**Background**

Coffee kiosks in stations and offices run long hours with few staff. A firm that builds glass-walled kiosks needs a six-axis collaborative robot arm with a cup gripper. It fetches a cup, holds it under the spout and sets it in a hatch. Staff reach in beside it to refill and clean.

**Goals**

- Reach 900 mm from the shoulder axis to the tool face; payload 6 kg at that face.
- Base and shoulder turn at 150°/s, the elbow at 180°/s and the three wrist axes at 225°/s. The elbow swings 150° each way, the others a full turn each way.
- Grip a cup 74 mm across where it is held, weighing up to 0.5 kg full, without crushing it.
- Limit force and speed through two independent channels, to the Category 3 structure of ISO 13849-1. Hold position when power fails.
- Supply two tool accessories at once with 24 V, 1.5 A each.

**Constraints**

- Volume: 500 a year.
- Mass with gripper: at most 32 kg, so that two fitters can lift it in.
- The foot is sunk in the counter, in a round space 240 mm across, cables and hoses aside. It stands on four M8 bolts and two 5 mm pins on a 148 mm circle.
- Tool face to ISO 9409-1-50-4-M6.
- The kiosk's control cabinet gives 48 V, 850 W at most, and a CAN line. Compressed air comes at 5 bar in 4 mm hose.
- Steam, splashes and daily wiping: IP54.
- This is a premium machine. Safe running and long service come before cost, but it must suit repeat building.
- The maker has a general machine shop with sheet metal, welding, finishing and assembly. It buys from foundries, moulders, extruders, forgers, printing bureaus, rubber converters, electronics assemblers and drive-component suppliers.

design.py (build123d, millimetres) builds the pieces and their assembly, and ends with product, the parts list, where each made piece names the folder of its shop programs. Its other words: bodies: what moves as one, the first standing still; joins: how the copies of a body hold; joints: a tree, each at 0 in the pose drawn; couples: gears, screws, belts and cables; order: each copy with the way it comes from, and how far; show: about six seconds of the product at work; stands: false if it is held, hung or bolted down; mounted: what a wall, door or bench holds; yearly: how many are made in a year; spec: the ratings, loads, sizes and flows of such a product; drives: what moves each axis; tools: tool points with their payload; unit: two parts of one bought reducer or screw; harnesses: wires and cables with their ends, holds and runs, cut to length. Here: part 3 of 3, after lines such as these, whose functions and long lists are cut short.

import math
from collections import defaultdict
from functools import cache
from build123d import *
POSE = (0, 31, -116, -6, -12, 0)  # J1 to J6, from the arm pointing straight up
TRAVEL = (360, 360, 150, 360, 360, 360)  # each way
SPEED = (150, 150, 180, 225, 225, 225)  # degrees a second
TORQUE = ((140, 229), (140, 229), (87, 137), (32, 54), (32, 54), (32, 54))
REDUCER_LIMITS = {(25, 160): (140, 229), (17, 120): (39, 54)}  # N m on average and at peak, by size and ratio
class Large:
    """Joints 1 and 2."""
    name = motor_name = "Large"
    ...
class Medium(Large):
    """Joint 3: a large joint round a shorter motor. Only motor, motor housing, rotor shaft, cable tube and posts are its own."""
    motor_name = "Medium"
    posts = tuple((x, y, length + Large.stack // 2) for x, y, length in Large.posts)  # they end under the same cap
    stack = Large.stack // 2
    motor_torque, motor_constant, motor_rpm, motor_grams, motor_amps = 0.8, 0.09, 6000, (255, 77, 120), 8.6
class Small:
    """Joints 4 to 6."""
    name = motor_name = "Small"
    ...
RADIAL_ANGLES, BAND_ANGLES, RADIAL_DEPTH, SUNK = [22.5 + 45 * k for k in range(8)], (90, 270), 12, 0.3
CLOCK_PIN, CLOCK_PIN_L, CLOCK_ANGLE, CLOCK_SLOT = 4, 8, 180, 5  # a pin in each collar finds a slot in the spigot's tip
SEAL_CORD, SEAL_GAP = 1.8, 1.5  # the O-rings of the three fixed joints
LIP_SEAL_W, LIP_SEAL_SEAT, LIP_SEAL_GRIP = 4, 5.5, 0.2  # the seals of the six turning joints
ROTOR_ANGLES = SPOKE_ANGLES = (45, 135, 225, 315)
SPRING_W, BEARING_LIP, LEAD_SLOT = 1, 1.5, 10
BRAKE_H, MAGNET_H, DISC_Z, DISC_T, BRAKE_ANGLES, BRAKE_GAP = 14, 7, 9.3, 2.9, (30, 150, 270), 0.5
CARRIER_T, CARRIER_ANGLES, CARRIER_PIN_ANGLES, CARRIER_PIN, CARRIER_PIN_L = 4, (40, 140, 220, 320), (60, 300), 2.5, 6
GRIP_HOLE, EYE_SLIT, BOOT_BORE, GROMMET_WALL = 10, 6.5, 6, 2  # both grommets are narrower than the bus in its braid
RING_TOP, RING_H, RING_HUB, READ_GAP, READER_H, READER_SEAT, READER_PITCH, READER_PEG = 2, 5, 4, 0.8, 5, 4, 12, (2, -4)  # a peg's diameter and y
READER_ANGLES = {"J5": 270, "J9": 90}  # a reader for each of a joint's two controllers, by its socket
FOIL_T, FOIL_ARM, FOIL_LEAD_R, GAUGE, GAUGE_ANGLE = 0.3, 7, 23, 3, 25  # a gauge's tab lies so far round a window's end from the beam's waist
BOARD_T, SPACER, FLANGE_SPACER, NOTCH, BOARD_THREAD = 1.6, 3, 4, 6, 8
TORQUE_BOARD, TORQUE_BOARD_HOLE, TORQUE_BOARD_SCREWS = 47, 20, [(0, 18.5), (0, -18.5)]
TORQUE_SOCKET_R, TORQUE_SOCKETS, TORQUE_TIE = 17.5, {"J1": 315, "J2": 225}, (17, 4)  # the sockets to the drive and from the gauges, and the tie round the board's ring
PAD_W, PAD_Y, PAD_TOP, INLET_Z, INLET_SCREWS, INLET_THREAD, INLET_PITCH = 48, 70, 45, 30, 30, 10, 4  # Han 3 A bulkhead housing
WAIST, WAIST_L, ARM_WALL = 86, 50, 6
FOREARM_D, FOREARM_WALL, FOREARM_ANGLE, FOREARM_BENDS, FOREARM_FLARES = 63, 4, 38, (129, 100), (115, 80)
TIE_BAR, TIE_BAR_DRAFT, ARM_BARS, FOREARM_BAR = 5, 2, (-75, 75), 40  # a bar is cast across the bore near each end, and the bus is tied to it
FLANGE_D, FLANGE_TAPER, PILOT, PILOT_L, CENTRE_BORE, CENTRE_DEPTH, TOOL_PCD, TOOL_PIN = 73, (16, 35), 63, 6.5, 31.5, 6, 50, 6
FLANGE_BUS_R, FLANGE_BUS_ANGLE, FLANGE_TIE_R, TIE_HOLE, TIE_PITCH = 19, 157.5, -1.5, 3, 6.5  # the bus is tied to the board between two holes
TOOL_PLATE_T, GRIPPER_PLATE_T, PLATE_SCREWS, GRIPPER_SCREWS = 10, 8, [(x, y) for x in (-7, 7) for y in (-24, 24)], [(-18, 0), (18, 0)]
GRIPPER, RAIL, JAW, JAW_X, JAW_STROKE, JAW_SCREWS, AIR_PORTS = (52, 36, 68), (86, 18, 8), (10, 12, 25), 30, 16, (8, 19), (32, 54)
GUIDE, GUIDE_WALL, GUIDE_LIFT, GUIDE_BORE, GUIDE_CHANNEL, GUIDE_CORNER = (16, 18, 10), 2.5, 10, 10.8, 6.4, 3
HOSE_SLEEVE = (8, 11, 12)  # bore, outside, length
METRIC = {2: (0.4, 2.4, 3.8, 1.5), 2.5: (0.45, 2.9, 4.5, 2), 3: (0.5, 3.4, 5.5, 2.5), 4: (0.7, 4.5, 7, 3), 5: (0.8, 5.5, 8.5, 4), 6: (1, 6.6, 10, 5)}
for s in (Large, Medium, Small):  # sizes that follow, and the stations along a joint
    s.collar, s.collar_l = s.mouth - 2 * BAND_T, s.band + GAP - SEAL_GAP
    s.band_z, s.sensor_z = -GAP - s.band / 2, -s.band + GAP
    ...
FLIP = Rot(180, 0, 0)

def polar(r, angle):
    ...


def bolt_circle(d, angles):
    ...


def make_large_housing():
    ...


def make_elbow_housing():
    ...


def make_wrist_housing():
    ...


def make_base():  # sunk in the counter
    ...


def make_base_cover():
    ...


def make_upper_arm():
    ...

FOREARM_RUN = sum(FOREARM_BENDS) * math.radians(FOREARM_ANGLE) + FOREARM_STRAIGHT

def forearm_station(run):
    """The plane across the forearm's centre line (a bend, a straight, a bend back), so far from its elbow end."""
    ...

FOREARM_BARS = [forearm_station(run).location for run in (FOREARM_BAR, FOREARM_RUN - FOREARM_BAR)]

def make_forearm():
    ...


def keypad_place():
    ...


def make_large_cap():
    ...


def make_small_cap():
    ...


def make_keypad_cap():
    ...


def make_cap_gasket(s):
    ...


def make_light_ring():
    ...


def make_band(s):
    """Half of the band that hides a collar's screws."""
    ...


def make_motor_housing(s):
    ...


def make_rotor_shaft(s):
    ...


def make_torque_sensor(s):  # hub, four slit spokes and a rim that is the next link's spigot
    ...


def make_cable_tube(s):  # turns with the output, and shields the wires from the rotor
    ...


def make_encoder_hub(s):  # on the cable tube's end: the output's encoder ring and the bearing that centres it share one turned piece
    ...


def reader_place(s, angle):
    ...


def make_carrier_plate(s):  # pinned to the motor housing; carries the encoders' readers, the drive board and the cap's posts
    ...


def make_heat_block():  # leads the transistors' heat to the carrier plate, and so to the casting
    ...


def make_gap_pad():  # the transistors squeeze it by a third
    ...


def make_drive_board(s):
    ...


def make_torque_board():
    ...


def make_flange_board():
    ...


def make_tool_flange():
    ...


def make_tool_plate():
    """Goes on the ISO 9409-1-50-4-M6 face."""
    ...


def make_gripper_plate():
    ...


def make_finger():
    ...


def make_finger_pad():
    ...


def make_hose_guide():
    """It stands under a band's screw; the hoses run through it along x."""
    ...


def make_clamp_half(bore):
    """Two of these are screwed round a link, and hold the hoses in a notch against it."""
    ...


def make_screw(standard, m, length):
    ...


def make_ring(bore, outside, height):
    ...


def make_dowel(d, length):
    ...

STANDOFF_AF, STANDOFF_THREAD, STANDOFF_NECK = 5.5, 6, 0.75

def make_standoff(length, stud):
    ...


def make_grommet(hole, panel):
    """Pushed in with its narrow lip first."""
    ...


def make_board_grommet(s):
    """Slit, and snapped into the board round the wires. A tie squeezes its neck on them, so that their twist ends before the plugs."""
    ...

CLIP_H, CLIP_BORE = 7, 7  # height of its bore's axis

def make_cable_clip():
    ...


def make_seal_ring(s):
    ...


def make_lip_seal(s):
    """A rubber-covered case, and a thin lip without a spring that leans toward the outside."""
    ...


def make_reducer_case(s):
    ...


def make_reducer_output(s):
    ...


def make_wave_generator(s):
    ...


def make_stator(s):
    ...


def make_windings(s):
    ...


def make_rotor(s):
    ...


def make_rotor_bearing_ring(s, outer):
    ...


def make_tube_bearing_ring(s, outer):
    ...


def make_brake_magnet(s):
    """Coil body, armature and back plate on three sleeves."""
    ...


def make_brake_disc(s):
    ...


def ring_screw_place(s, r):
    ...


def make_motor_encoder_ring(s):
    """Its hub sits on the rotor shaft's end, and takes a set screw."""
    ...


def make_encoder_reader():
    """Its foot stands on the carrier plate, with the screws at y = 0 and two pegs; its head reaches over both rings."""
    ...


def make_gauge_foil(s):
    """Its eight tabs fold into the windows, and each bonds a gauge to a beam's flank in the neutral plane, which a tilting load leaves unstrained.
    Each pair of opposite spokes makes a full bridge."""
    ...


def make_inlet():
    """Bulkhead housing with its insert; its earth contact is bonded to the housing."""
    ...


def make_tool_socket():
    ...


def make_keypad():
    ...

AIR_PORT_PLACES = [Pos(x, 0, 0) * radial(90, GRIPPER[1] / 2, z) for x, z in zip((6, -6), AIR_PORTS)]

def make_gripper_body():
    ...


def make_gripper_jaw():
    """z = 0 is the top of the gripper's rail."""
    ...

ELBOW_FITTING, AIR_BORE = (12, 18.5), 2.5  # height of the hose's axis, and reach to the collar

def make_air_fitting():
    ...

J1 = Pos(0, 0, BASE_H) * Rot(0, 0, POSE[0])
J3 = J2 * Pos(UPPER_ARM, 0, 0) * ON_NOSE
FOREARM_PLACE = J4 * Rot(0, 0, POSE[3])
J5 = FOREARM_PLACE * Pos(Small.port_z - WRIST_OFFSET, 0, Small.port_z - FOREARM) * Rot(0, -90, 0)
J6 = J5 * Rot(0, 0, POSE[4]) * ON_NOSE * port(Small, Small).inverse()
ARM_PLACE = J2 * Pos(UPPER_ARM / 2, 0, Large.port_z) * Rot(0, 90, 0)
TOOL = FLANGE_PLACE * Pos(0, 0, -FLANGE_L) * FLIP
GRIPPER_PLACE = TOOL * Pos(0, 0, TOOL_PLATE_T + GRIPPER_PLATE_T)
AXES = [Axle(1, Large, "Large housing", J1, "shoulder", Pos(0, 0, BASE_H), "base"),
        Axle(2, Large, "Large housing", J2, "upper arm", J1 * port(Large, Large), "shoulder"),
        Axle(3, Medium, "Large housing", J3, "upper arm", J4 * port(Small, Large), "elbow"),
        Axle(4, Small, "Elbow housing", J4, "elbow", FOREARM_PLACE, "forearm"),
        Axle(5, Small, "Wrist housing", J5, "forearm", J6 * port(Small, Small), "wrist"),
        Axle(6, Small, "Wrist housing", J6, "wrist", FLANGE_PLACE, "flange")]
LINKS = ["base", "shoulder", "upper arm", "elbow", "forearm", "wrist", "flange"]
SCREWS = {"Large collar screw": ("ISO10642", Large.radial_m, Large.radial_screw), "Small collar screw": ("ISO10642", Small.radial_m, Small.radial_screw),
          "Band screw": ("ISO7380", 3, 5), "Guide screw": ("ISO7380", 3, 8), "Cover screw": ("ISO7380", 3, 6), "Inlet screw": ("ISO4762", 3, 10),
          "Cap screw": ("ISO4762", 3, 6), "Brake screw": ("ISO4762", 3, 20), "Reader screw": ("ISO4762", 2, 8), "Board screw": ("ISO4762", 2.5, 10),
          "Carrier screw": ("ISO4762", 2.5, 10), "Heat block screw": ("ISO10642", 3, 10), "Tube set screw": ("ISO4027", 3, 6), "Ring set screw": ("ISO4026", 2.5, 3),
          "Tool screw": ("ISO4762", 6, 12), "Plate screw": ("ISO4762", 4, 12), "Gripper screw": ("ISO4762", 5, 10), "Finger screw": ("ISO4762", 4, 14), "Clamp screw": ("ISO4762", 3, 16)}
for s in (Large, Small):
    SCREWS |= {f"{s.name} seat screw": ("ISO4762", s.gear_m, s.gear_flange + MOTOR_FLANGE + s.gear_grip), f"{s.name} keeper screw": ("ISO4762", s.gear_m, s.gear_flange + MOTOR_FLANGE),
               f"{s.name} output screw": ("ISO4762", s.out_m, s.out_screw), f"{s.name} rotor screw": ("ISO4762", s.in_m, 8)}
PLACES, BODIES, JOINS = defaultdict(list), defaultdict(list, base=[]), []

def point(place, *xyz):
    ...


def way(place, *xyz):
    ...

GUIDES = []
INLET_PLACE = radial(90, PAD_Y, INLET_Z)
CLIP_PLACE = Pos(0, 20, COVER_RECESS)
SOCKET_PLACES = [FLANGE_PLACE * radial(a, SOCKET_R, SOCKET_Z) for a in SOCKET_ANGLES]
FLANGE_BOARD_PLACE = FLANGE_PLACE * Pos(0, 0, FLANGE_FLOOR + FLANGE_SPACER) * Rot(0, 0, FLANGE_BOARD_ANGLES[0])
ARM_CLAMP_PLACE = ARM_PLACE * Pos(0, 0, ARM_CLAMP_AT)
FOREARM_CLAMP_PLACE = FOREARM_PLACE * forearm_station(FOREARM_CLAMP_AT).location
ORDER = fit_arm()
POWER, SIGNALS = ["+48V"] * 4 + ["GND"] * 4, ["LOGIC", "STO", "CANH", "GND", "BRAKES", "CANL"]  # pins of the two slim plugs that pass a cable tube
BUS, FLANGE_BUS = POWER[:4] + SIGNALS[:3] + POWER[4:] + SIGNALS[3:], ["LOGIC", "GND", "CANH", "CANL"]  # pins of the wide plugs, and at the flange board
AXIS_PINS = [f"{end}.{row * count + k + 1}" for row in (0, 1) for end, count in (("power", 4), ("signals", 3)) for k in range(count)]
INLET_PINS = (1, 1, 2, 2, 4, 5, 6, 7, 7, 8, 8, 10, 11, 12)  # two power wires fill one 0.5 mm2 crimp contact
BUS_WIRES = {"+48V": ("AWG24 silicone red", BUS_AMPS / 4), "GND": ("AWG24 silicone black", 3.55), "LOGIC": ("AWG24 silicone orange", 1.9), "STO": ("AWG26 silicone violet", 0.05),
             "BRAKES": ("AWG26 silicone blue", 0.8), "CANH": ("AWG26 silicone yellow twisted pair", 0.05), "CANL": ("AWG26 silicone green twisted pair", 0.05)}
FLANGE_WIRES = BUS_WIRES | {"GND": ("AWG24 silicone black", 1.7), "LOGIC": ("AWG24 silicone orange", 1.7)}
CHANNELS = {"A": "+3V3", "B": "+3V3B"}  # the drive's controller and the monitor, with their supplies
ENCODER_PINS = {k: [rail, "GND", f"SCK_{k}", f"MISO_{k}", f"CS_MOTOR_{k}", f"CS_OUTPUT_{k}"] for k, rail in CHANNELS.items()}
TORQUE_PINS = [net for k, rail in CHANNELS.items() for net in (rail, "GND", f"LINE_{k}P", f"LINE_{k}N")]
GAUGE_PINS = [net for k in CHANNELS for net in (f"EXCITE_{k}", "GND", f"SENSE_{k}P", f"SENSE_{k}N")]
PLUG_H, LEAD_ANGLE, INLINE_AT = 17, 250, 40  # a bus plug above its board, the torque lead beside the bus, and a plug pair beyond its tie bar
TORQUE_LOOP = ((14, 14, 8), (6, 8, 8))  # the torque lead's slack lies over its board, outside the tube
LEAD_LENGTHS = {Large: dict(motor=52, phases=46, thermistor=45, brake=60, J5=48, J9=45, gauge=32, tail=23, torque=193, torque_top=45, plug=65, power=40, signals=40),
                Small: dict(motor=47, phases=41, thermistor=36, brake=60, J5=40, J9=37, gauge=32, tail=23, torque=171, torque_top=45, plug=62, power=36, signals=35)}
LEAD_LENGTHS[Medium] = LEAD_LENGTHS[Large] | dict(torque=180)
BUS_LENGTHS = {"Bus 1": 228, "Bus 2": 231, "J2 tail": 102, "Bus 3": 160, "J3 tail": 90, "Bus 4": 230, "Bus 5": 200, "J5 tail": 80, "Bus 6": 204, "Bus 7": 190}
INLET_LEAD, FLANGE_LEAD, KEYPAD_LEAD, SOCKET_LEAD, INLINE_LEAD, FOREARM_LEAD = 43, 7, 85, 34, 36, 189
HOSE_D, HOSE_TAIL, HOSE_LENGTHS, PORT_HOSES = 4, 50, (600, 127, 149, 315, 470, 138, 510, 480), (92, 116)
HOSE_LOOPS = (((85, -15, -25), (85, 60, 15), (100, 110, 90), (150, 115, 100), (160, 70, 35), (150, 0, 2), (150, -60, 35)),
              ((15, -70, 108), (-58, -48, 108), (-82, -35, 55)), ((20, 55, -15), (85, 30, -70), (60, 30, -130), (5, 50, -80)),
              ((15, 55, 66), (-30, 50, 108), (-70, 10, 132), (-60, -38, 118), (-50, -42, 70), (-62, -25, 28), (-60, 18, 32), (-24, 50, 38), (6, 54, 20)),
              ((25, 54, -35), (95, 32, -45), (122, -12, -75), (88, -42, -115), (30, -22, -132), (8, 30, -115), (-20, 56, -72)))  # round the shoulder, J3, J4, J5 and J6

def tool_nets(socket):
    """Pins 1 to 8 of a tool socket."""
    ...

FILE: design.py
def wires(nets, size, colours, amps, to="b", skip=0):
    return [[net, f"a.{skip + pin}", f"{to}.{pin}", f"{size} {colour}", amps] for pin, (net, colour) in enumerate(zip(nets, colours.split()), 1)]


def harness(name, after, a, via, b, cores, **more):
    return {"name": name, "after": after, "ends": {"a": a, "b": b}, "runs": [["a", *via, "b"]], "wires": cores, **more}


def lead(copy, place, at, out, row, by="lead", **more):
    return {"on": copy, "by": by, "at": point(place, *at), "out": way(place, *out), "row": way(place, *row), **more}


def plug(board, ref, **more):
    return {"board": board, "ref": ref, **more}


def over_edge(j, ref, angle, height):
    """Up through one of the drive board's notches, and over to a socket."""
    s = j.size
    (x0, y0), (x1, y1) = polar(s.board / 2 + 1, angle), s.sockets[ref]
    return [point(j.place, x0, y0, s.board_z), point(j.place, (x0 + x1) / 2, (y0 + y1) / 2, s.board_z + height)]


def neck_hold(j, x, y):
    """Tied in the neck of the drive board's grommet, which goes on when the wires are in."""
    s = j.size
    return {"tie": j.copy["grommet"], "at": point(j.place, x, y, s.board_z + BOARD_T + s.boot_h - 2.5), "along": way(j.place, 0, 0, 1), "after": j.copy["grommet"]}


def over_neck(j, ref):
    """From that neck over to a socket."""
    s = j.size
    return point(j.place, s.sockets[ref][0] / 2, s.sockets[ref][1] / 2, s.board_z + s.boot_h + 11)


def along_tube(j, r):
    """Up a joint's cable tube, so far toward the torque lead's side; that lead winds round the bus from its board's tie to the neck."""
    s = j.size
    x, y, _ = (j.place.inverse() * j.output * FLIP * Pos(1, 1)).position
    start = math.degrees(math.atan2(y, x))
    turn = (LEAD_ANGLE - start + 180) % 360 - 180
    return [point(j.place, *polar(r, start + turn * k / 3), s.sensor_z + SPACER + s.tube_l * k / 3) for k in range(4)]

def joint_leads(j):
    s, board, sensor_board, length = j.size, j.copy["board"], j.copy["torque_board"], LEAD_LENGTHS[j.size]
    last, beside_bus = j.copy["posts"][-1], polar(BOOT_BORE / 2 - 0.5, LEAD_ANGLE)
    face, along_wall = j.output * Pos(0, 0, s.sensor_z) * FLIP, along_tube(j, s.tube_bore / 2 - 2)
    fork = {"at": point(j.place, -s.board / 2 - 1, 0, s.board_z + 6), "along": way(j.place, 0, 0, 1)}
    tie = {"tie": sensor_board, "at": point(face, *TORQUE_TIE, SPACER + BOARD_T + 1.5), "along": way(face, 0, 1, 0)}
    return [
        {"name": f"{j.name} motor", "after": last, "holds": {"fork": fork},  # the stator's flying leads take their plugs when they have passed the motor housing's slot
         "ends": {"a": lead(j.copy["windings"], j.place, (-s.lead_r, 0, s.stack_z + s.stack + s.winding), (-0.6, 0, 0.8), (0, 1, 0), pitch=1.9),
                  "b": plug(board, "J3", fitted_in_place=True), "c": plug(board, "J7", fitted_in_place=True)},
         "runs": [["a", length["motor"], point(j.place, -s.brake / 2 - 5, 0, s.brake_z + 2), "fork"],
                  ["fork", length["phases"], over_edge(j, "J3", 180, 28)[1], "b"], ["fork", length["thermistor"], over_edge(j, "J7", 180, 16)[1], "c"]],
         "wires": wires("UVW", "AWG18 PTFE" if s is Small else "AWG16 PTFE", "red white black", s.motor_amps) + wires(["WINDING", "GND"], "AWG30 PTFE", "yellow yellow", 0.01, "c", 3)},
        harness(f"{j.name} brake", last, lead(j.copy["brake"], j.place, (0, s.brake / 2, s.brake_z + MAGNET_H / 2), (0, 1, 0), (1, 0, 0), pitch=1.5),
                [length["brake"], *over_edge(j, "J4", 90, 15)], plug(board, "J4"), wires(["BRAKES", "BRAKE"], "AWG26 PTFE", "red blue", round(s.brake_watts / 48, 2))),
        *[harness(f"{j.name} encoder {k}", last, lead(reader, j.place * reader_place(s, angle), (0, -6, s.encoder_z + READER_H / 2), (0, -1, 0), (1, 0, 0), "JST SH 6"),
                  [length[ref], *over_edge(j, ref, angle, 14)], plug(board, ref, keyed="each lead reaches only its own socket"), wires(ENCODER_PINS[k], "AWG30 PTFE", "red black yellow green white grey", 0.05))
          for k, reader, (ref, angle) in zip(CHANNELS, j.copy["readers"], READER_ANGLES.items())],
        harness(f"{j.name} gauges", j.copy["edge"], lead(j.copy["foil"], j.output, (*polar(FOIL_LEAD_R, 135), s.sensor_z - FOIL_T - 0.4), (*polar(1, 135), -0.4), (1, 1, 0), pitch=0.85),
                [length["gauge"], point(j.output, *polar(FOIL_LEAD_R + 5, 135), s.sensor_z - 7), point(j.output, *polar(FOIL_LEAD_R, 135), s.sensor_z - 15)], plug(sensor_board, "J2", keyed="the gauges' lead reaches only this socket"),
                wires(GAUGE_PINS, "AWG30 PTFE", "red black green white orange brown blue yellow", 0.02)),
        harness(f"{j.name} torque", last, plug(sensor_board, "J1"),
                [length["tail"], "tie", length["torque"], *[point(face, *p) for p in TORQUE_LOOP], *along_wall, "neck", length["torque_top"], over_neck(j, "J6")], plug(board, "J6"),
                wires(TORQUE_PINS, "AWG30 silicone twisted pair", "red black yellow green orange brown blue white", 0.05), holds={"tie": tie, "neck": neck_hold(j, *beside_bus)})]


class Tail:
    """One end of a length of the bus: the hold that it leaves the trunk at, its plugs and runs, and the pin of each wire."""

    def __init__(self, name, hold, ends, runs, pins=None):
        self.name, self.hold, self.ends, self.runs = name, hold, ends, runs
        self.pins = pins or [f"{end}.{k + 1}" for end in ends for k in range(len(BUS))]


def bus_plug(j, ref, after):
    return plug(j.copy["board"], ref, keyed="like bus sockets carry the same nets", after=after)


def bus_axis(j, after, sockets=(("power", "J1"), ("signals", "J8"))):
    """From the neck of the grommet in a drive board's middle to the two slim plugs."""
    return Tail("neck", neck_hold(j, *polar(-0.8, LEAD_ANGLE)), {end: bus_plug(j, ref, after) for end, ref in sockets},
                [["neck", LEAD_LENGTHS[j.size][end], over_neck(j, ref), end] for end, ref in sockets], AXIS_PINS)


def bus_side(j):
    """From the grommet in the carrier plate over the drive board's edge to the wide plug."""
    s = j.size
    grip = {"by": j.copy["grip"], "at": point(j.place, s.grip_x, 0, s.carrier_z + CARRIER_T / 2), "along": way(j.place, 0, 0, 1), "after": j.copy["grip"]}
    return Tail("grip", grip, {"side": bus_plug(j, "J2", j.copy["posts"][-1])}, [["grip", LEAD_LENGTHS[s]["plug"], *over_edge(j, "J2", 0, PLUG_H + 11), "side"]])


def bar_tie(link, bar, slant=60):
    """The bus crosses a tie bar aslant, and a cable tie goes round both."""
    return {"tie": link, "at": point(bar, TIE_BAR / 2 + 3.6, 0, 0), "along": way(bar, 0, *polar(1, slant))}


def inline(place, side, body, mate, after):
    """Half of a plug pair in a link's mouth; its wires leave along the link toward side, 1 or -1."""
    return {"by": f"Nano-Fit 2x{len(BUS) // 2}", "at": point(place, 0, 0, 0), "out": way(place, 0, 0, side), "row": way(place, 0, 1, 0), "body": body, "mates": mate, "after": after}


def bus_length(name, after, a, points, b, **more):
    """A braided trunk between two tails."""
    ends, holds = a.ends | b.ends, {tail.name: tail.hold for tail in (a, b) if tail.hold}
    trunk = {"via": [a.name, BUS_LENGTHS[name], *points, b.name], "cover": "braid"}
    strands = [[net, start, end, *BUS_WIRES[net]] for net, start, end in zip(BUS, a.pins, b.pins)]
    return {"name": name, "after": after, "ends": ends, "holds": holds, "runs": [*a.runs, trunk, *b.runs], "wires": strands} | more


def bus():
    """Each length comes tested and with its plugs, and is laid on the bench: in the base, in a joint before its board goes on, in a link, or in the flange.
    As a joint is mated, the tail that hangs out is passed straight down its cable tube, or is plugged to the link's length in the open."""
    a1, a2, a3, a4, a5, a6 = AXES

    def in_port(j, x=6, z=12):
        return [point(j.place, j.size.sleeve / 2 + x, 0, j.size.port_z + z)]

    def up_tube(j):
        return along_tube(j, -2)

    def link_tail(j, link, bar, side, name):
        """The link's end toward a joint's port, and the joint's own tail that meets it there."""
        place, after = bar * Pos(TIE_BAR / 2 + 3.6, side * INLINE_AT / 5, side * INLINE_AT), "@upper arm link" if j is a2 else f"@{j.name}"
        end = f"{j.name} plug"
        ours = Tail(f"{j.name} bar", bar_tie(link, bar), {end: inline(place, -side, j.link, f"{j.name} tail.link", after)}, [[f"{j.name} bar", INLINE_LEAD, end]])
        theirs = Tail("link", None, {"link": inline(place, side, j.link, f"{name}.{end}", after)}, [])
        return ours, bus_length(f"{j.name} tail", j.copy["carrier_screw"], bus_side(j), in_port(j, 9, 6), theirs)

    contacts = {str(k): point(INLET_PLACE * place, 0, 0, -10) for k, place in enumerate(GridLocations(INLET_PITCH, INLET_PITCH, 3, 4), 1) if k in INLET_PINS}
    inlet = Tail("clip", {"by": "Cable clip-1", "at": point(CLIP_PLACE, 0, 0, CLIP_H), "along": [0, 1, 0]},
                 {"inlet": lead("Robot cable inlet-1", INLET_PLACE, (0, 0, -10), (0, 0, -1), (0, 1, 0), "ferrule", pins=contacts)}, [["inlet", INLET_LEAD, "clip"]], [f"inlet.{k}" for k in INLET_PINS])
    yield bus_length("Bus 1", "Cable clip-1", inlet, up_tube(a1), bus_axis(a1, "@J1"))
    for name, side, axis, after in (("Bus 2", a1, a2, "@J2"), ("Bus 4", a4, a3, "@J4"), ("Bus 6", a6, a5, "@J6")):
        yield bus_length(name, side.copy["carrier_screw"], bus_side(side), in_port(side) + up_tube(axis), bus_axis(axis, after))

    (low, j2_tail), (high, j3_tail) = (link_tail(j, "Upper arm-1", ARM_PLACE * Pos(0, 0, z), side, "Bus 3") for j, z, side in zip((a2, a3), ARM_BARS, (-1, 1)))
    yield from (j2_tail, bus_length("Bus 3", "Upper arm-1", low, [], high), j3_tail)

    elbow_bar, wrist_bar = (FOREARM_PLACE * bar for bar in FOREARM_BARS)
    (wrist, j5_tail), axis = link_tail(a5, "Forearm-1", wrist_bar, -1, "Bus 5"), bus_axis(a4, "@forearm link")
    forearm = bus_length("Bus 5", "Forearm-1", wrist, [point(FOREARM_PLACE, *forearm_station(FOREARM_RUN / 2).origin), "J4 bar", FOREARM_LEAD, *up_tube(a4)], axis)
    forearm["holds"]["J4 bar"] = bar_tie("Forearm-1", elbow_bar, 115)
    yield from (forearm, j5_tail)

    tie_place, axis = FLANGE_BOARD_PLACE * Rot(0, 0, FLANGE_BUS_ANGLE) * Pos(FLANGE_TIE_R, 0, BOARD_T + 3.3), bus_axis(a6, "@flange", [("signals", "J8")])
    flange = Tail("tie", {"tie": "Flange board-1", "at": point(tie_place, 0, 0, 0), "along": way(tie_place, 1, 0, 0)}, {"flange": plug("Flange board-1", "J1")}, [["flange", FLANGE_LEAD, "tie"]])
    yield bus_length("Bus 7", "Flange board-1", flange, [point(tie_place, -10, 0, 9), *up_tube(a6)], axis,
                     wires=[[net, f"flange.{k}", f"signals.{SIGNALS.index(net) + 1}", *FLANGE_WIRES[net]] for k, net in enumerate(FLANGE_BUS, 1)])


def hoses():
    """Two air hoses run outside the arm through the guides and the ring clamps, with one loop over J1 and J2 and one at each joint from the elbow on."""
    def notch(half, place, bore):
        return {"by": half, "at": point(place, 0, bore / 2 + HOSE_D + 0.2, 0), "along": way(place, 0, 0, 1)}

    (height, reach), lift = ELBOW_FITTING, GUIDE_LIFT
    # The tails at the base go on to the kiosk's valve
    ends = {f"valve {k}": {"by": "open", "at": point(GUIDES[0], HOSE_TAIL, side * HOSE_D / 2, lift), "out": way(GUIDES[0], -1, 0, 0)} for k, side in ((1, 1), (2, -1))}
    ends |= {f"port {k}": {"on": f"Air fitting-{k}", "by": "fitting", "at": point(GRIPPER_PLACE * p, reach, 0, height), "out": way(GRIPPER_PLACE * p, 1, 0, 0)} for k, p in enumerate(AIR_PORT_PLACES, 1)}
    holds = {f"guide {k}": {"by": f"Hose sleeve-{k}", "at": point(place, 0, 0, lift), "along": way(place, 1, 0, 0)} for k, place in enumerate(GUIDES, 1)}
    holds |= {"arm": notch("Upper arm clamp-1", ARM_CLAMP_PLACE, WAIST), "forearm": notch("Forearm clamp-1", FOREARM_CLAMP_PLACE, FOREARM_D)}
    shoulder, elbow, forearm, wrist, flange = ([point(place, *p) for p in loop] for place, loop in zip((J1, J3, FOREARM_PLACE, J5, J5), HOSE_LOOPS))
    stretches = [(shoulder, "guide 2"), ([], "arm"), ([], "guide 3"), (elbow, "guide 4"), (forearm, "forearm"), ([], "guide 5"), (wrist, "guide 6"), (flange, "guide 7")]
    trunk = ["guide 1", *[each for length, (loop, hold) in zip(HOSE_LENGTHS, stretches) for each in (length, *loop, hold)]]
    tails = [run for k, length in enumerate(PORT_HOSES, 1) for run in ([f"valve {k}", HOSE_TAIL + 2, "guide 1"], ["guide 7", length, f"port {k}"])]
    return {"name": "Air", "ends": ends, "holds": holds, "runs": [trunk, *tails], "cables": [{"kind": "white PU air hose", "d": HOSE_D, "from": f"valve {k}", "to": f"port {k}"} for k in (1, 2)]}


def wrist_leads():
    yield harness("Keypad", "@flange", lead("Keypad-1", J6, keypad_place().position, (0, 0, -1), (1, 0, 0), pitch=1), [KEYPAD_LEAD], plug(AXES[-1].copy["board"], "J10"),
                  wires(["+3V3", "GND", "KEYS"], "AWG30 silicone", "red black white", 0.01))
    for k, place in enumerate(SOCKET_PLACES):
        yield harness(f"Tool socket {k + 1}", f"Tool socket-{k + 1}", lead(f"Tool socket-{k + 1}", place, (0, 0, -7), (0, 0, -1), (0, 1, 0), pitch=0.9), [SOCKET_LEAD],
                      plug("Flange board-1", f"J{k + 2}", fitted_in_place=True, keyed="each lead reaches only its own socket"), wires(tool_nets(k), "AWG26 PTFE", "white brown green yellow grey pink blue red", 1.5))


HARNESSES = [*bus(), *[each for j in AXES for each in joint_leads(j)], *wrist_leads(), hoses()]


# ---------------------------------------------------------------- parts list

WHITE = "#f1f1ee"


def made(name, material, finish, folder=None):
    return {name: {"folder": folder or name.lower().replace(" ", "_"), "material": material, "finish": finish}}


def bought(name, unit, material, finish, grams, **more):
    return {name: {"bought": unit, "material": material, "finish": finish, "grams": grams, **more}}


def thread(m, start, end, male=False, pitch=None):
    return {"male": male, "d": m, "pitch": pitch or METRIC[m][0], "from": list(start), "to": list(end)}


def standoff_entry(name, length, stud):
    return bought(f"{name} {length}", f"male-female hexagon standoff M3 x {length} + {stud}, 5.5 across flats, brass", "brass", "brass", round(0.22 * length, 1),
                  threads=[thread(3, (0, 0, -STANDOFF_NECK), (0, 0, -stud), True), thread(3, (0, 0, length), (0, 0, length - STANDOFF_THREAD))])


def dowel_entry(name, d, length):
    return bought(name, f"hardened dowel pin {d} m6 x {length}, ISO 8734", "bearing steel", "bright steel", round(0.006 * d * d * length, 1))


def reducer_entries(j):
    s, (average, peak) = j.size, REDUCER_LIMITS[j.size.gear, j.ratio]
    unit = f"strain wave reducer, hollow unit {s.gear} with crossed roller bearing, {j.ratio} to 1, {average} N m, {peak} peak, flange {s.gear_od}, bore {s.gear_bore}, with dowel holes"
    case, output, wave = (650, 200, 125) if s is Small else (1380, 420, 200)
    return (bought(f"{j.reducer} case", unit, "alloy steel", "grey steel", case)
            | bought(f"{j.reducer} output", unit, "bearing steel", "bright steel", output,
                     threads=[thread(s.out_m, (*p, s.gear_top), (*p, s.gear_top - 2 * s.out_m)) for p in bolt_circle(s.out_pcd, RADIAL_ANGLES)])
            | bought(f"{j.reducer} wave generator", unit, "alloy steel", "bright steel", wave,
                     threads=[thread(s.in_m, (*p, -s.in_end), (*p, 5 - s.in_end)) for p in bolt_circle(s.in_pcd, ROTOR_ANGLES)]))


def motor_entries(s):
    """The motor, and the pieces whose length follows its stack."""
    n, (stack, end_turns, rotor) = s.motor_name, s.motor_grams
    motor = f"frameless torque motor {s.stator} x {s.stack} with thermistor, bore {s.rotor_bore}, {s.motor_torque} N m, {s.motor_constant} N m/A, {s.motor_rpm} rpm at 48 V"
    return (made(f"{n} motor housing", "aluminium 6061-T6", "aluminium") | made(f"{n} rotor shaft", "free-cutting steel 11SMnPb30", "blackened steel") | made(f"{n} cable tube", "aluminium 6061-T6", "aluminium")
            | bought(f"{n} motor stator", motor, "laminated silicon steel", "steel", stack) | bought(f"{n} motor windings", motor, "copper, potted", "copper", end_turns)
            | bought(f"{n} motor rotor", motor, "steel ring with neodymium magnets", "nickel", rotor)
            | standoff_entry("Cap post", s.posts[0][2], 6) | standoff_entry("Cap post", s.posts[1][2], 6))


def joint_entries(s):
    n, pick = s.name, lambda large, small: large if s is Large else small
    bearing = f"deep groove ball bearing {pick(6809, 6706)}-2RS, {s.journal} x {s.bearing} x {s.bearing_w}"
    tube_bearing = f"deep groove ball bearing {pick(6806, 6704)}-2Z, {s.tube_journal} x {s.shaft_bore} x {s.tube_bearing_w}"
    brake = f"hollow spring-applied brake {s.brake_torque} N m, 48 V {s.brake_watts} W, bore {s.journal}, {s.brake} x {BRAKE_H}"
    return (made(f"{n} cap", "PC-ABS", f"{WHITE} plastic") | made(f"{n} cap gasket", "foam", "#dcdcda rubber")  # closed-cell EPDM
            | made(f"{n} joint band", "aluminium 5052-H32", "#a4a6aa paint", f"{n.lower()}_band") | made(f"{n} link band", "aluminium 5052-H32", f"{WHITE} paint", f"{n.lower()}_band")
            | made(f"{n} torque sensor", "aluminium 7075-T6", "aluminium") | made(f"{n} encoder hub", "aluminium 6061-T6", "aluminium")
            | made(f"{n} carrier plate", "aluminium 5052-H32", "aluminium") | made(f"{n} drive board", "FR4", "green")
            | bought(f"{n} bearing inner ring", bearing, "bearing steel", "bright steel", pick(18, 3.5)) | bought(f"{n} bearing outer ring", bearing, "bearing steel", "bright steel", pick(22, 4.5))
            | bought(f"{n} wave spring", f"{pick('', 'narrow ')}wave washer for a {s.bearing} mm bearing bore, 2.5 mm free height", "spring steel", "blackened steel", pick(1.5, 0.5), flexible=True)
            | bought(f"{n} tube bearing inner ring", tube_bearing, "bearing steel", "bright steel", pick(11, 2.5)) | bought(f"{n} tube bearing outer ring", tube_bearing, "bearing steel", "bright steel", pick(15, 3.5))
            | bought(f"{n} brake magnet", brake, "steel", "zinc steel", pick(250, 133)) | bought(f"{n} brake disc", brake, "steel with friction lining", "dark grey", pick(30, 14))
            | bought(f"{n} motor encoder ring", f"magnetic encoder ring {s.journal + 6} x {s.shaft_bore} on a hub for a set screw, axial track, absolute 18 bit", "steel with magnetic rubber", "black", pick(24, 16),
                     threads=[thread(2.5, point(ring_screw_place(s, 3.1), 0, 0, 0), point(ring_screw_place(s, 0), 0, 0, 0))])
            | bought(f"{n} output encoder ring", f"magnetic encoder ring {s.shaft_bore - 2} x {s.ring_bore}, axial track, absolute 20 bit", "steel with magnetic rubber", "black", pick(25, 8))
            | bought(f"{n} gauge foil", f"strain gauge foil with eight tabs, two separate full bridges 350 ohm, {s.rim} across", "polyimide", "#c8781e plastic", 0.5)
            | bought(f"{n} board grommet", f"slit rubber strain relief for a double-D hole {s.board_hole} x {s.board_flats}, {BOARD_T} mm panel, neck bore {BOOT_BORE}, {s.boot_h} high", "rubber", "black rubber", pick(3, 2))
            | bought(f"{n} bus grommet", f"slit push-in rubber grommet for a {GRIP_HOLE} mm hole, bore {GRIP_HOLE - 2 * GROMMET_WALL}, {CARRIER_T} mm panel", "rubber", "black rubber", 0.5)
            | bought(f"{n} lip seal", f"rotary lip seal without spring {s.seal_track} x {s.seal_seat} x {LIP_SEAL_W}, filled with food-grade grease", "rubber NBR", "grey rubber", pick(8, 6))
            | dowel_entry(f"{n} seat pin", s.seat_pin, s.seat_pin_l) | dowel_entry(f"{n} output pin", s.out_pin, 2 * s.out_pin)
            | {f"{n} seal ring": {"bought": f"ORING {s.gear_od}x{SEAL_CORD}", "material": "rubber NBR", "finish": "grey rubber"}}
            | standoff_entry("Board standoff", s.standoff, CARRIER_T))


AIR_GRIPPER = f"parallel air gripper, double-acting cylinder, bore 25, stroke {2 * JAW_STROKE}, 65 N at 5 bar"
PIECES = {
    **made("Base", "aluminium A356", "#a4a6aa paint"), **made("Base cover", "aluminium 5052-H32", "aluminium"),
    **{k: v for name in ("Large housing", "Elbow housing", "Wrist housing", "Upper arm", "Forearm") for k, v in made(name, "aluminium A356", f"{WHITE} paint").items()},
    **joint_entries(Large), **joint_entries(Small), **motor_entries(Large), **motor_entries(Medium), **motor_entries(Small),
    **{k: v for j in AXES for k, v in reducer_entries(j).items()},
    **made("Keypad cap", "PC-ABS", f"{WHITE} plastic"), **made("Light ring", "acrylic", "#dfe9f2 plastic"), **made("Torque board", "FR4", "green"), **made("Flange board", "FR4", "green"),
    **{k: v for name in ("Tool flange", "Tool plate", "Gripper plate", "Upper arm clamp", "Forearm clamp") for k, v in made(name, "aluminium 6061-T6", "anodised aluminium").items()},
    **made("Finger", "aluminium 5052-H32", "anodised aluminium"), **made("Finger pad", "silicone", "light grey rubber"), **made("Hose guide", "aluminium 6063-T6", "anodised aluminium"),
    **made("Heat block", "aluminium 6063-T6", "aluminium"), **made("Gap pad", "silicone", "light blue rubber"),
    **bought("Encoder reader", "twin-track magnetic encoder reader with non-volatile turn counter, gap 0.3 to 1.3, 3.3 V, SPI, JST SH 6 socket", "glass epoxy, potted", "black plastic", 3),
    **bought("Torque board grommet", f"push-in rubber grommet for a {TORQUE_BOARD_HOLE} mm hole, bore {TORQUE_BOARD_HOLE - 2 * GROMMET_WALL}, {BOARD_T} mm panel", "rubber", "black rubber", 0.9),
    **bought("Board spacer", f"round spacer M2.5 x {SPACER}, bore 2.7, outside 5, nylon", "nylon", "white plastic", 0.05),
    **bought("Flange board spacer", f"round spacer M2.5 x {FLANGE_SPACER}, bore 2.7, outside 5, nylon", "nylon", "white plastic", 0.06),
    **bought("Hose sleeve", "rubber cable sleeve, bore {}, outside {}, {} long".format(*HOSE_SLEEVE), "rubber", "light grey rubber", 0.6),
    **bought("Cable clip", f"self-adhesive cable clip 19 x 19 for a {CLIP_BORE} mm bundle, nylon", "nylon", "white plastic", 1),
    **bought("Robot cable inlet", "Han 3 A bulkhead housing with gasket and Han Q 12/0 insert, 12 pins and earth, 10 A each", "zinc die casting", "grey paint", 45),
    **bought("Tool socket", "M8 panel socket, 8 pins, with seal and leads, 30 V, 1.5 A", "brass, nickel plated", "nickel", 6, threads=[thread(10, (0, 0, 0), (0, 0, -7), True, 0.75)]),
    **bought("Keypad", "self-adhesive five-key membrane keypad 44, with leads, 3.3 V", "polyester", "#dcdcda plastic", 4),
    **bought("Gripper body", AIR_GRIPPER, "aluminium", "anodised aluminium", 400,
             threads=[thread(5, (*p, 0), (*p, 10)) for p in GRIPPER_SCREWS] + [thread(5, point(p, 0, 0, 0), point(p, 0, 0, -6)) for p in AIR_PORT_PLACES]),
    **bought("Gripper jaw", AIR_GRIPPER, "stainless steel", "bright steel", 35, threads=[thread(4, (JAW[0] / 2, 0, z), (-JAW[0] / 2, 0, z)) for z in JAW_SCREWS]),
    **bought("Air fitting", "push-in elbow M5, 4 mm tube, swivelling, 10 bar", "brass and PBT", "white plastic", 4, threads=[thread(5, (0, 0, 0), (0, 0, -4), True)]),
    "Tool pin": {"bought": f"ISO2338 {TOOL_PIN}x12"}, "Collar pin": {"bought": f"ISO2338 {CLOCK_PIN}x{CLOCK_PIN_L}"}, "Carrier pin": {"bought": f"ISO2338 {CARRIER_PIN}x{CARRIER_PIN_L}"},
    **{name: {"bought": f"{standard} M{m}x{length}" + " 12.9" * name.endswith(("seat screw", "output screw")), "finish": "blackened steel"} for name, (standard, m, length) in SCREWS.items()},
    **bought("Tube set screw", "set screw M3 x 6 with cone point, ISO 4027, 45H", "steel", "blackened steel", 0.2, threads=[thread(3, (0, 0, 0), (0, 0, -4.9), True)]),
}


def copies(name, piece):
    return [place * piece for place in PLACES[name]]


def screws(name):
    return copies(name, make_screw(*SCREWS[name]))


def pose(*angles):
    """Joint values for a pose given from the upright arm."""
    return {j.name: angle - drawn for j, angle, drawn in zip(AXES, angles, POSE)}


def jaws(closed):
    return {"left jaw": closed, "right jaw": closed}


if __name__ == "__main__":
    assembly = Compound(children=[
        *copies("Base", make_base()),  # Base
        *copies("Base cover", make_base_cover()),  # Base cover
        *copies("Large housing", make_large_housing()),  # Large housing
        *copies("Elbow housing", make_elbow_housing()),  # Elbow housing
        *copies("Wrist housing", make_wrist_housing()),  # Wrist housing
        *copies("Upper arm", make_upper_arm()),  # Upper arm
        *copies("Forearm", make_forearm()),  # Forearm
        *copies("Large cap", make_large_cap()),  # Large cap
        *copies("Small cap", make_small_cap()),  # Small cap
        *copies("Keypad cap", make_keypad_cap()),  # Keypad cap
        *copies("Light ring", make_light_ring()),  # Light ring
        *copies("Keypad", make_keypad()),  # Keypad
        *copies("Large cap gasket", make_cap_gasket(Large)),  # Large cap gasket
        *copies("Large joint band", make_band(Large)),  # Large joint band
        *copies("Large link band", make_band(Large)),  # Large link band
        *copies("Large seal ring", make_seal_ring(Large)),  # Large seal ring
        *copies("Large lip seal", make_lip_seal(Large)),  # Large lip seal
        *copies("Large torque sensor", make_torque_sensor(Large)),  # Large torque sensor
        *copies("Large gauge foil", make_gauge_foil(Large)),  # Large gauge foil
        *copies("Large cable tube", make_cable_tube(Large)),  # Large cable tube
        *copies("Large encoder hub", make_encoder_hub(Large)),  # Large encoder hub
        *copies("Large tube bearing inner ring", make_tube_bearing_ring(Large, outer=False)),  # Large tube bearing inner ring
        *copies("Large tube bearing outer ring", make_tube_bearing_ring(Large, outer=True)),  # Large tube bearing outer ring
        *copies("Large motor housing", make_motor_housing(Large)),  # Large motor housing
        *copies("Large motor stator", make_stator(Large)),  # Large motor stator
        *copies("Large motor windings", make_windings(Large)),  # Large motor windings
        *copies("Large motor rotor", make_rotor(Large)),  # Large motor rotor
        *copies("Large rotor shaft", make_rotor_shaft(Large)),  # Large rotor shaft
        *copies("Large bearing inner ring", make_rotor_bearing_ring(Large, outer=False)),  # Large bearing inner ring
        *copies("Large bearing outer ring", make_rotor_bearing_ring(Large, outer=True)),  # Large bearing outer ring
        *copies("Large wave spring", make_ring(Large.lip_bore + 1, Large.bearing - 0.9, SPRING_W)),  # Large wave spring
        *copies("Large brake magnet", make_brake_magnet(Large)),  # Large brake magnet
        *copies("Large brake disc", make_brake_disc(Large)),  # Large brake disc
        *copies("Large carrier plate", make_carrier_plate(Large)),  # Large carrier plate
        *copies("Large motor encoder ring", make_motor_encoder_ring(Large)),  # Large motor encoder ring
        *copies("Large output encoder ring", make_ring(Large.ring_bore, Large.shaft_bore - 2, RING_H)),  # Large output encoder ring
        *copies("Large drive board", make_drive_board(Large)),  # Large drive board
        *copies("Large bus grommet", make_grommet(GRIP_HOLE, CARRIER_T)),  # Large bus grommet
        *copies("Large board grommet", make_board_grommet(Large)),  # Large board grommet
        *copies("Medium cable tube", make_cable_tube(Medium)),  # Medium cable tube
        *copies("Medium motor housing", make_motor_housing(Medium)),  # Medium motor housing
        *copies("Medium motor stator", make_stator(Medium)),  # Medium motor stator
        *copies("Medium motor windings", make_windings(Medium)),  # Medium motor windings
        *copies("Medium motor rotor", make_rotor(Medium)),  # Medium motor rotor
        *copies("Medium rotor shaft", make_rotor_shaft(Medium)),  # Medium rotor shaft
        *copies("Small cap gasket", make_cap_gasket(Small)),  # Small cap gasket
        *copies("Small joint band", make_band(Small)),  # Small joint band
        *copies("Small link band", make_band(Small)),  # Small link band
        *copies("Small seal ring", make_seal_ring(Small)),  # Small seal ring
        *copies("Small lip seal", make_lip_seal(Small)),  # Small lip seal
        *copies("Small torque sensor", make_torque_sensor(Small)),  # Small torque sensor
        *copies("Small gauge foil", make_gauge_foil(Small)),  # Small gauge foil
        *copies("Small cable tube", make_cable_tube(Small)),  # Small cable tube
        *copies("Small encoder hub", make_encoder_hub(Small)),  # Small encoder hub
        *copies("Small tube bearing inner ring", make_tube_bearing_ring(Small, outer=False)),  # Small tube bearing inner ring
        *copies("Small tube bearing outer ring", make_tube_bearing_ring(Small, outer=True)),  # Small tube bearing outer ring
        *copies("Small motor housing", make_motor_housing(Small)),  # Small motor housing
        *copies("Small motor stator", make_stator(Small)),  # Small motor stator
        *copies("Small motor windings", make_windings(Small)),  # Small motor windings
        *copies("Small motor rotor", make_rotor(Small)),  # Small motor rotor
        *copies("Small rotor shaft", make_rotor_shaft(Small)),  # Small rotor shaft
        *copies("Small bearing inner ring", make_rotor_bearing_ring(Small, outer=False)),  # Small bearing inner ring
        *copies("Small bearing outer ring", make_rotor_bearing_ring(Small, outer=True)),  # Small bearing outer ring
        *copies("Small wave spring", make_ring(Small.lip_bore + 1, Small.bearing - 0.9, SPRING_W)),  # Small wave spring
        *copies("Small brake magnet", make_brake_magnet(Small)),  # Small brake magnet
        *copies("Small brake disc", make_brake_disc(Small)),  # Small brake disc
        *copies("Small carrier plate", make_carrier_plate(Small)),  # Small carrier plate
        *copies("Small motor encoder ring", make_motor_encoder_ring(Small)),  # Small motor encoder ring
        *copies("Small output encoder ring", make_ring(Small.ring_bore, Small.shaft_bore - 2, RING_H)),  # Small output encoder ring
        *copies("Small drive board", make_drive_board(Small)),  # Small drive board
        *copies("Small bus grommet", make_grommet(GRIP_HOLE, CARRIER_T)),  # Small bus grommet
        *copies("Small board grommet", make_board_grommet(Small)),  # Small board grommet
        *copies("Reducer 25x160 case", make_reducer_case(Large)),  # Reducer 25x160 case

        *copies("Reducer 25x160 output", make_reducer_output(Large)),  # Reducer 25x160 output
        *copies("Reducer 25x160 wave generator", make_wave_generator(Large)),  # Reducer 25x160 wave generator
        *copies("Reducer 17x120 case", make_reducer_case(Small)),  # Reducer 17x120 case
        *copies("Reducer 17x120 output", make_reducer_output(Small)),  # Reducer 17x120 output
        *copies("Reducer 17x120 wave generator", make_wave_generator(Small)),  # Reducer 17x120 wave generator
        *copies("Encoder reader", make_encoder_reader()),  # Encoder reader
        *copies("Heat block", make_heat_block()),  # Heat block
        *copies("Gap pad", make_gap_pad()),  # Gap pad
        *copies("Torque board", make_torque_board()),  # Torque board
        *copies("Torque board grommet", make_grommet(TORQUE_BOARD_HOLE, BOARD_T)),  # Torque board grommet
        *copies("Flange board", make_flange_board()),  # Flange board
        *copies("Tool flange", make_tool_flange()),  # Tool flange
        *copies("Tool socket", make_tool_socket()),  # Tool socket
        *copies("Tool plate", make_tool_plate()),  # Tool plate
        *copies("Gripper plate", make_gripper_plate()),  # Gripper plate
        *copies("Gripper body", make_gripper_body()),  # Gripper body
        *copies("Gripper jaw", make_gripper_jaw()),  # Gripper jaw
        *copies("Finger", make_finger()),  # Finger
        *copies("Finger pad", make_finger_pad()),  # Finger pad
        *copies("Air fitting", make_air_fitting()),  # Air fitting
        *copies("Hose guide", make_hose_guide()),  # Hose guide
        *copies("Cable clip", make_cable_clip()),  # Cable clip
        *copies("Upper arm clamp", make_clamp_half(WAIST)),  # Upper arm clamp
        *copies("Forearm clamp", make_clamp_half(FOREARM_D)),  # Forearm clamp
        *copies("Robot cable inlet", make_inlet()),  # Robot cable inlet
        *copies("Tool pin", make_dowel(TOOL_PIN, 12)),  # Tool pin
        *copies("Collar pin", make_dowel(CLOCK_PIN, CLOCK_PIN_L)),  # Collar pin
        *copies("Carrier pin", make_dowel(CARRIER_PIN, CARRIER_PIN_L)),  # Carrier pin
        *copies("Large seat pin", make_dowel(Large.seat_pin, Large.seat_pin_l)),  # Large seat pin
        *copies("Small seat pin", make_dowel(Small.seat_pin, Small.seat_pin_l)),  # Small seat pin
        *copies("Large output pin", make_dowel(Large.out_pin, 2 * Large.out_pin)),  # Large output pin
        *copies("Small output pin", make_dowel(Small.out_pin, 2 * Small.out_pin)),  # Small output pin
        *copies("Hose sleeve", make_ring(*HOSE_SLEEVE)),  # Hose sleeve
        *copies("Board spacer", make_ring(2.7, 5, SPACER)),  # Board spacer
        *copies("Flange board spacer", make_ring(2.7, 5, FLANGE_SPACER)),  # Flange board spacer
        *copies("Board standoff 9", make_standoff(9, CARRIER_T)),  # Board standoff 9
        *copies("Board standoff 12", make_standoff(12, CARRIER_T)),  # Board standoff 12
        *copies("Cap post 15", make_standoff(15, 6)),  # Cap post 15
        *copies("Cap post 17", make_standoff(17, 6)),  # Cap post 17
        *copies("Cap post 25", make_standoff(25, 6)),  # Cap post 25
        *copies("Cap post 30", make_standoff(30, 6)),  # Cap post 30
        *copies("Cap post 37", make_standoff(37, 6)),  # Cap post 37
        *copies("Cap post 50", make_standoff(50, 6)),  # Cap post 50
        *screws("Large collar screw"),  # Large collar screw
        *screws("Large seat screw"),  # Large seat screw
        *screws("Large keeper screw"),  # Large keeper screw
        *screws("Large output screw"),  # Large output screw
        *screws("Large rotor screw"),  # Large rotor screw
        *screws("Small collar screw"),  # Small collar screw
        *screws("Small seat screw"),  # Small seat screw
        *screws("Small keeper screw"),  # Small keeper screw
        *screws("Small output screw"),  # Small output screw
        *screws("Small rotor screw"),  # Small rotor screw
        *screws("Band screw"),  # Band screw
        *screws("Guide screw"),  # Guide screw
        *screws("Cover screw"),  # Cover screw
        *screws("Inlet screw"),  # Inlet screw
        *screws("Cap screw"),  # Cap screw
        *screws("Brake screw"),  # Brake screw
        *screws("Carrier screw"),  # Carrier screw
        *screws("Heat block screw"),  # Heat block screw
        *screws("Tube set screw"),  # Tube set screw
        *screws("Ring set screw"),  # Ring set screw
        *screws("Reader screw"),  # Reader screw
        *screws("Board screw"),  # Board screw
        *screws("Tool screw"),  # Tool screw
        *screws("Plate screw"),  # Plate screw
        *screws("Gripper screw"),  # Gripper screw
        *screws("Finger screw"),  # Finger screw
        *screws("Clamp screw"),  # Clamp screw
    ])

product = {
    "name": "Six-axis collaborative barista arm",
    "yearly": 500,
    "pieces": PIECES,
    "bodies": dict(BODIES),
    "joins": JOINS,
    "joints": [
        *[{"name": j.name, "type": "hinge", "on": LINKS[k], "moves": LINKS[k + 1], "at": point(j.place, 0, 0, j.size.gear_z / 2), "axis": way(j.place, 0, 0, 1),
           "range": [-TRAVEL[k] - POSE[k], TRAVEL[k] - POSE[k]]} for k, j in enumerate(AXES)],
        *[{"name": j.rotor, "type": "hinge", "on": j.link, "moves": j.rotor, "at": point(j.place, 0, 0, j.size.input_z), "axis": way(j.place, 0, 0, 1)} for j in AXES],
        *[{"name": name, "type": "slide", "on": "flange", "moves": name, "at": point(GRIPPER_PLACE, side * JAW_X, 0, GRIPPER[2] + 4), "axis": way(GRIPPER_PLACE, -side, 0, 0),
           "range": [0, JAW_STROKE]} for name, side in (("left jaw", 1), ("right jaw", -1))]],
    # J1 and J2 turn their own housings about a standing output, so their rotors run the other way
    "couples": [{"follows": j.rotor, "drive": j.name, "ratio": j.ratio if j.number < 3 else -j.ratio, "between": [j.copy["wave"], j.copy["output"]], "unit": True} for j in AXES],
    "drives": [*[{"joint": j.name, "by": [j.copy["stator"], j.copy["rotor"]], "rated": rated, "peak": peak, "speed": speed, "brake": True} for j, (rated, peak), speed in zip(AXES, TORQUE, SPEED)],
               *[{"joint": name, "by": ["Gripper body-1", f"Gripper jaw-{k}"], "rated": 65, "peak": 78, "speed": 60} for k, name in enumerate(jaws(0), 1)]],
    "tools": [{"on": "Tool flange-1", "at": point(TOOL, 0, 0, 0), "payload_kg": 6}],
    "harnesses": HARNESSES,
    "order": ORDER,
    "show": [{"move": pose(60, -25, -110, 0, -45, 0), "seconds": 1.1},  # to the cup dispenser, with the gripper level
             {"move": jaws(JAW_STROKE), "seconds": 0.3},
             {"move": pose(-70, -5, -85, 90, -40, -70), "seconds": 1.4},  # sideways under the coffee spout, with the empty cup tipped toward the jet
             {"move": pose(-70, -5, -85, 90, -40, -90), "seconds": 0.4},  # rights the cup as it fills
             {"move": pose(-115, -25, -95, 45, -40, -35), "seconds": 0.7},  # carries it level
             {"move": pose(-160, -40, -105, 0, -55, 0), "seconds": 0.7},  # down to a pick-up hatch
             {"move": jaws(0), "seconds": 0.3},
             {"move": pose(*POSE), "seconds": 1.5}],
    "stands": False,
    "mounted": ["Base-1"],
    "spec": {"grams": 28200,
             "loads": [{"on": "Tool flange-1", "newtons": 60, "way": [0, 0, -1]}], "volts": 48, "watts": 850, "ip": 54, "mates": [["Tool flange-1", "PCD 50"], ["Base-1", "PCD 148"]],
             "flows": [{"of": "air", "bar": 5, "bore": 2, "in": point(GRIPPER_PLACE * p, ELBOW_FITTING[1] - 1, 0, ELBOW_FITTING[0]), "out": point(GRIPPER_PLACE * p, 0, 0, -5)} for p in AIR_PORT_PLACES]},
}
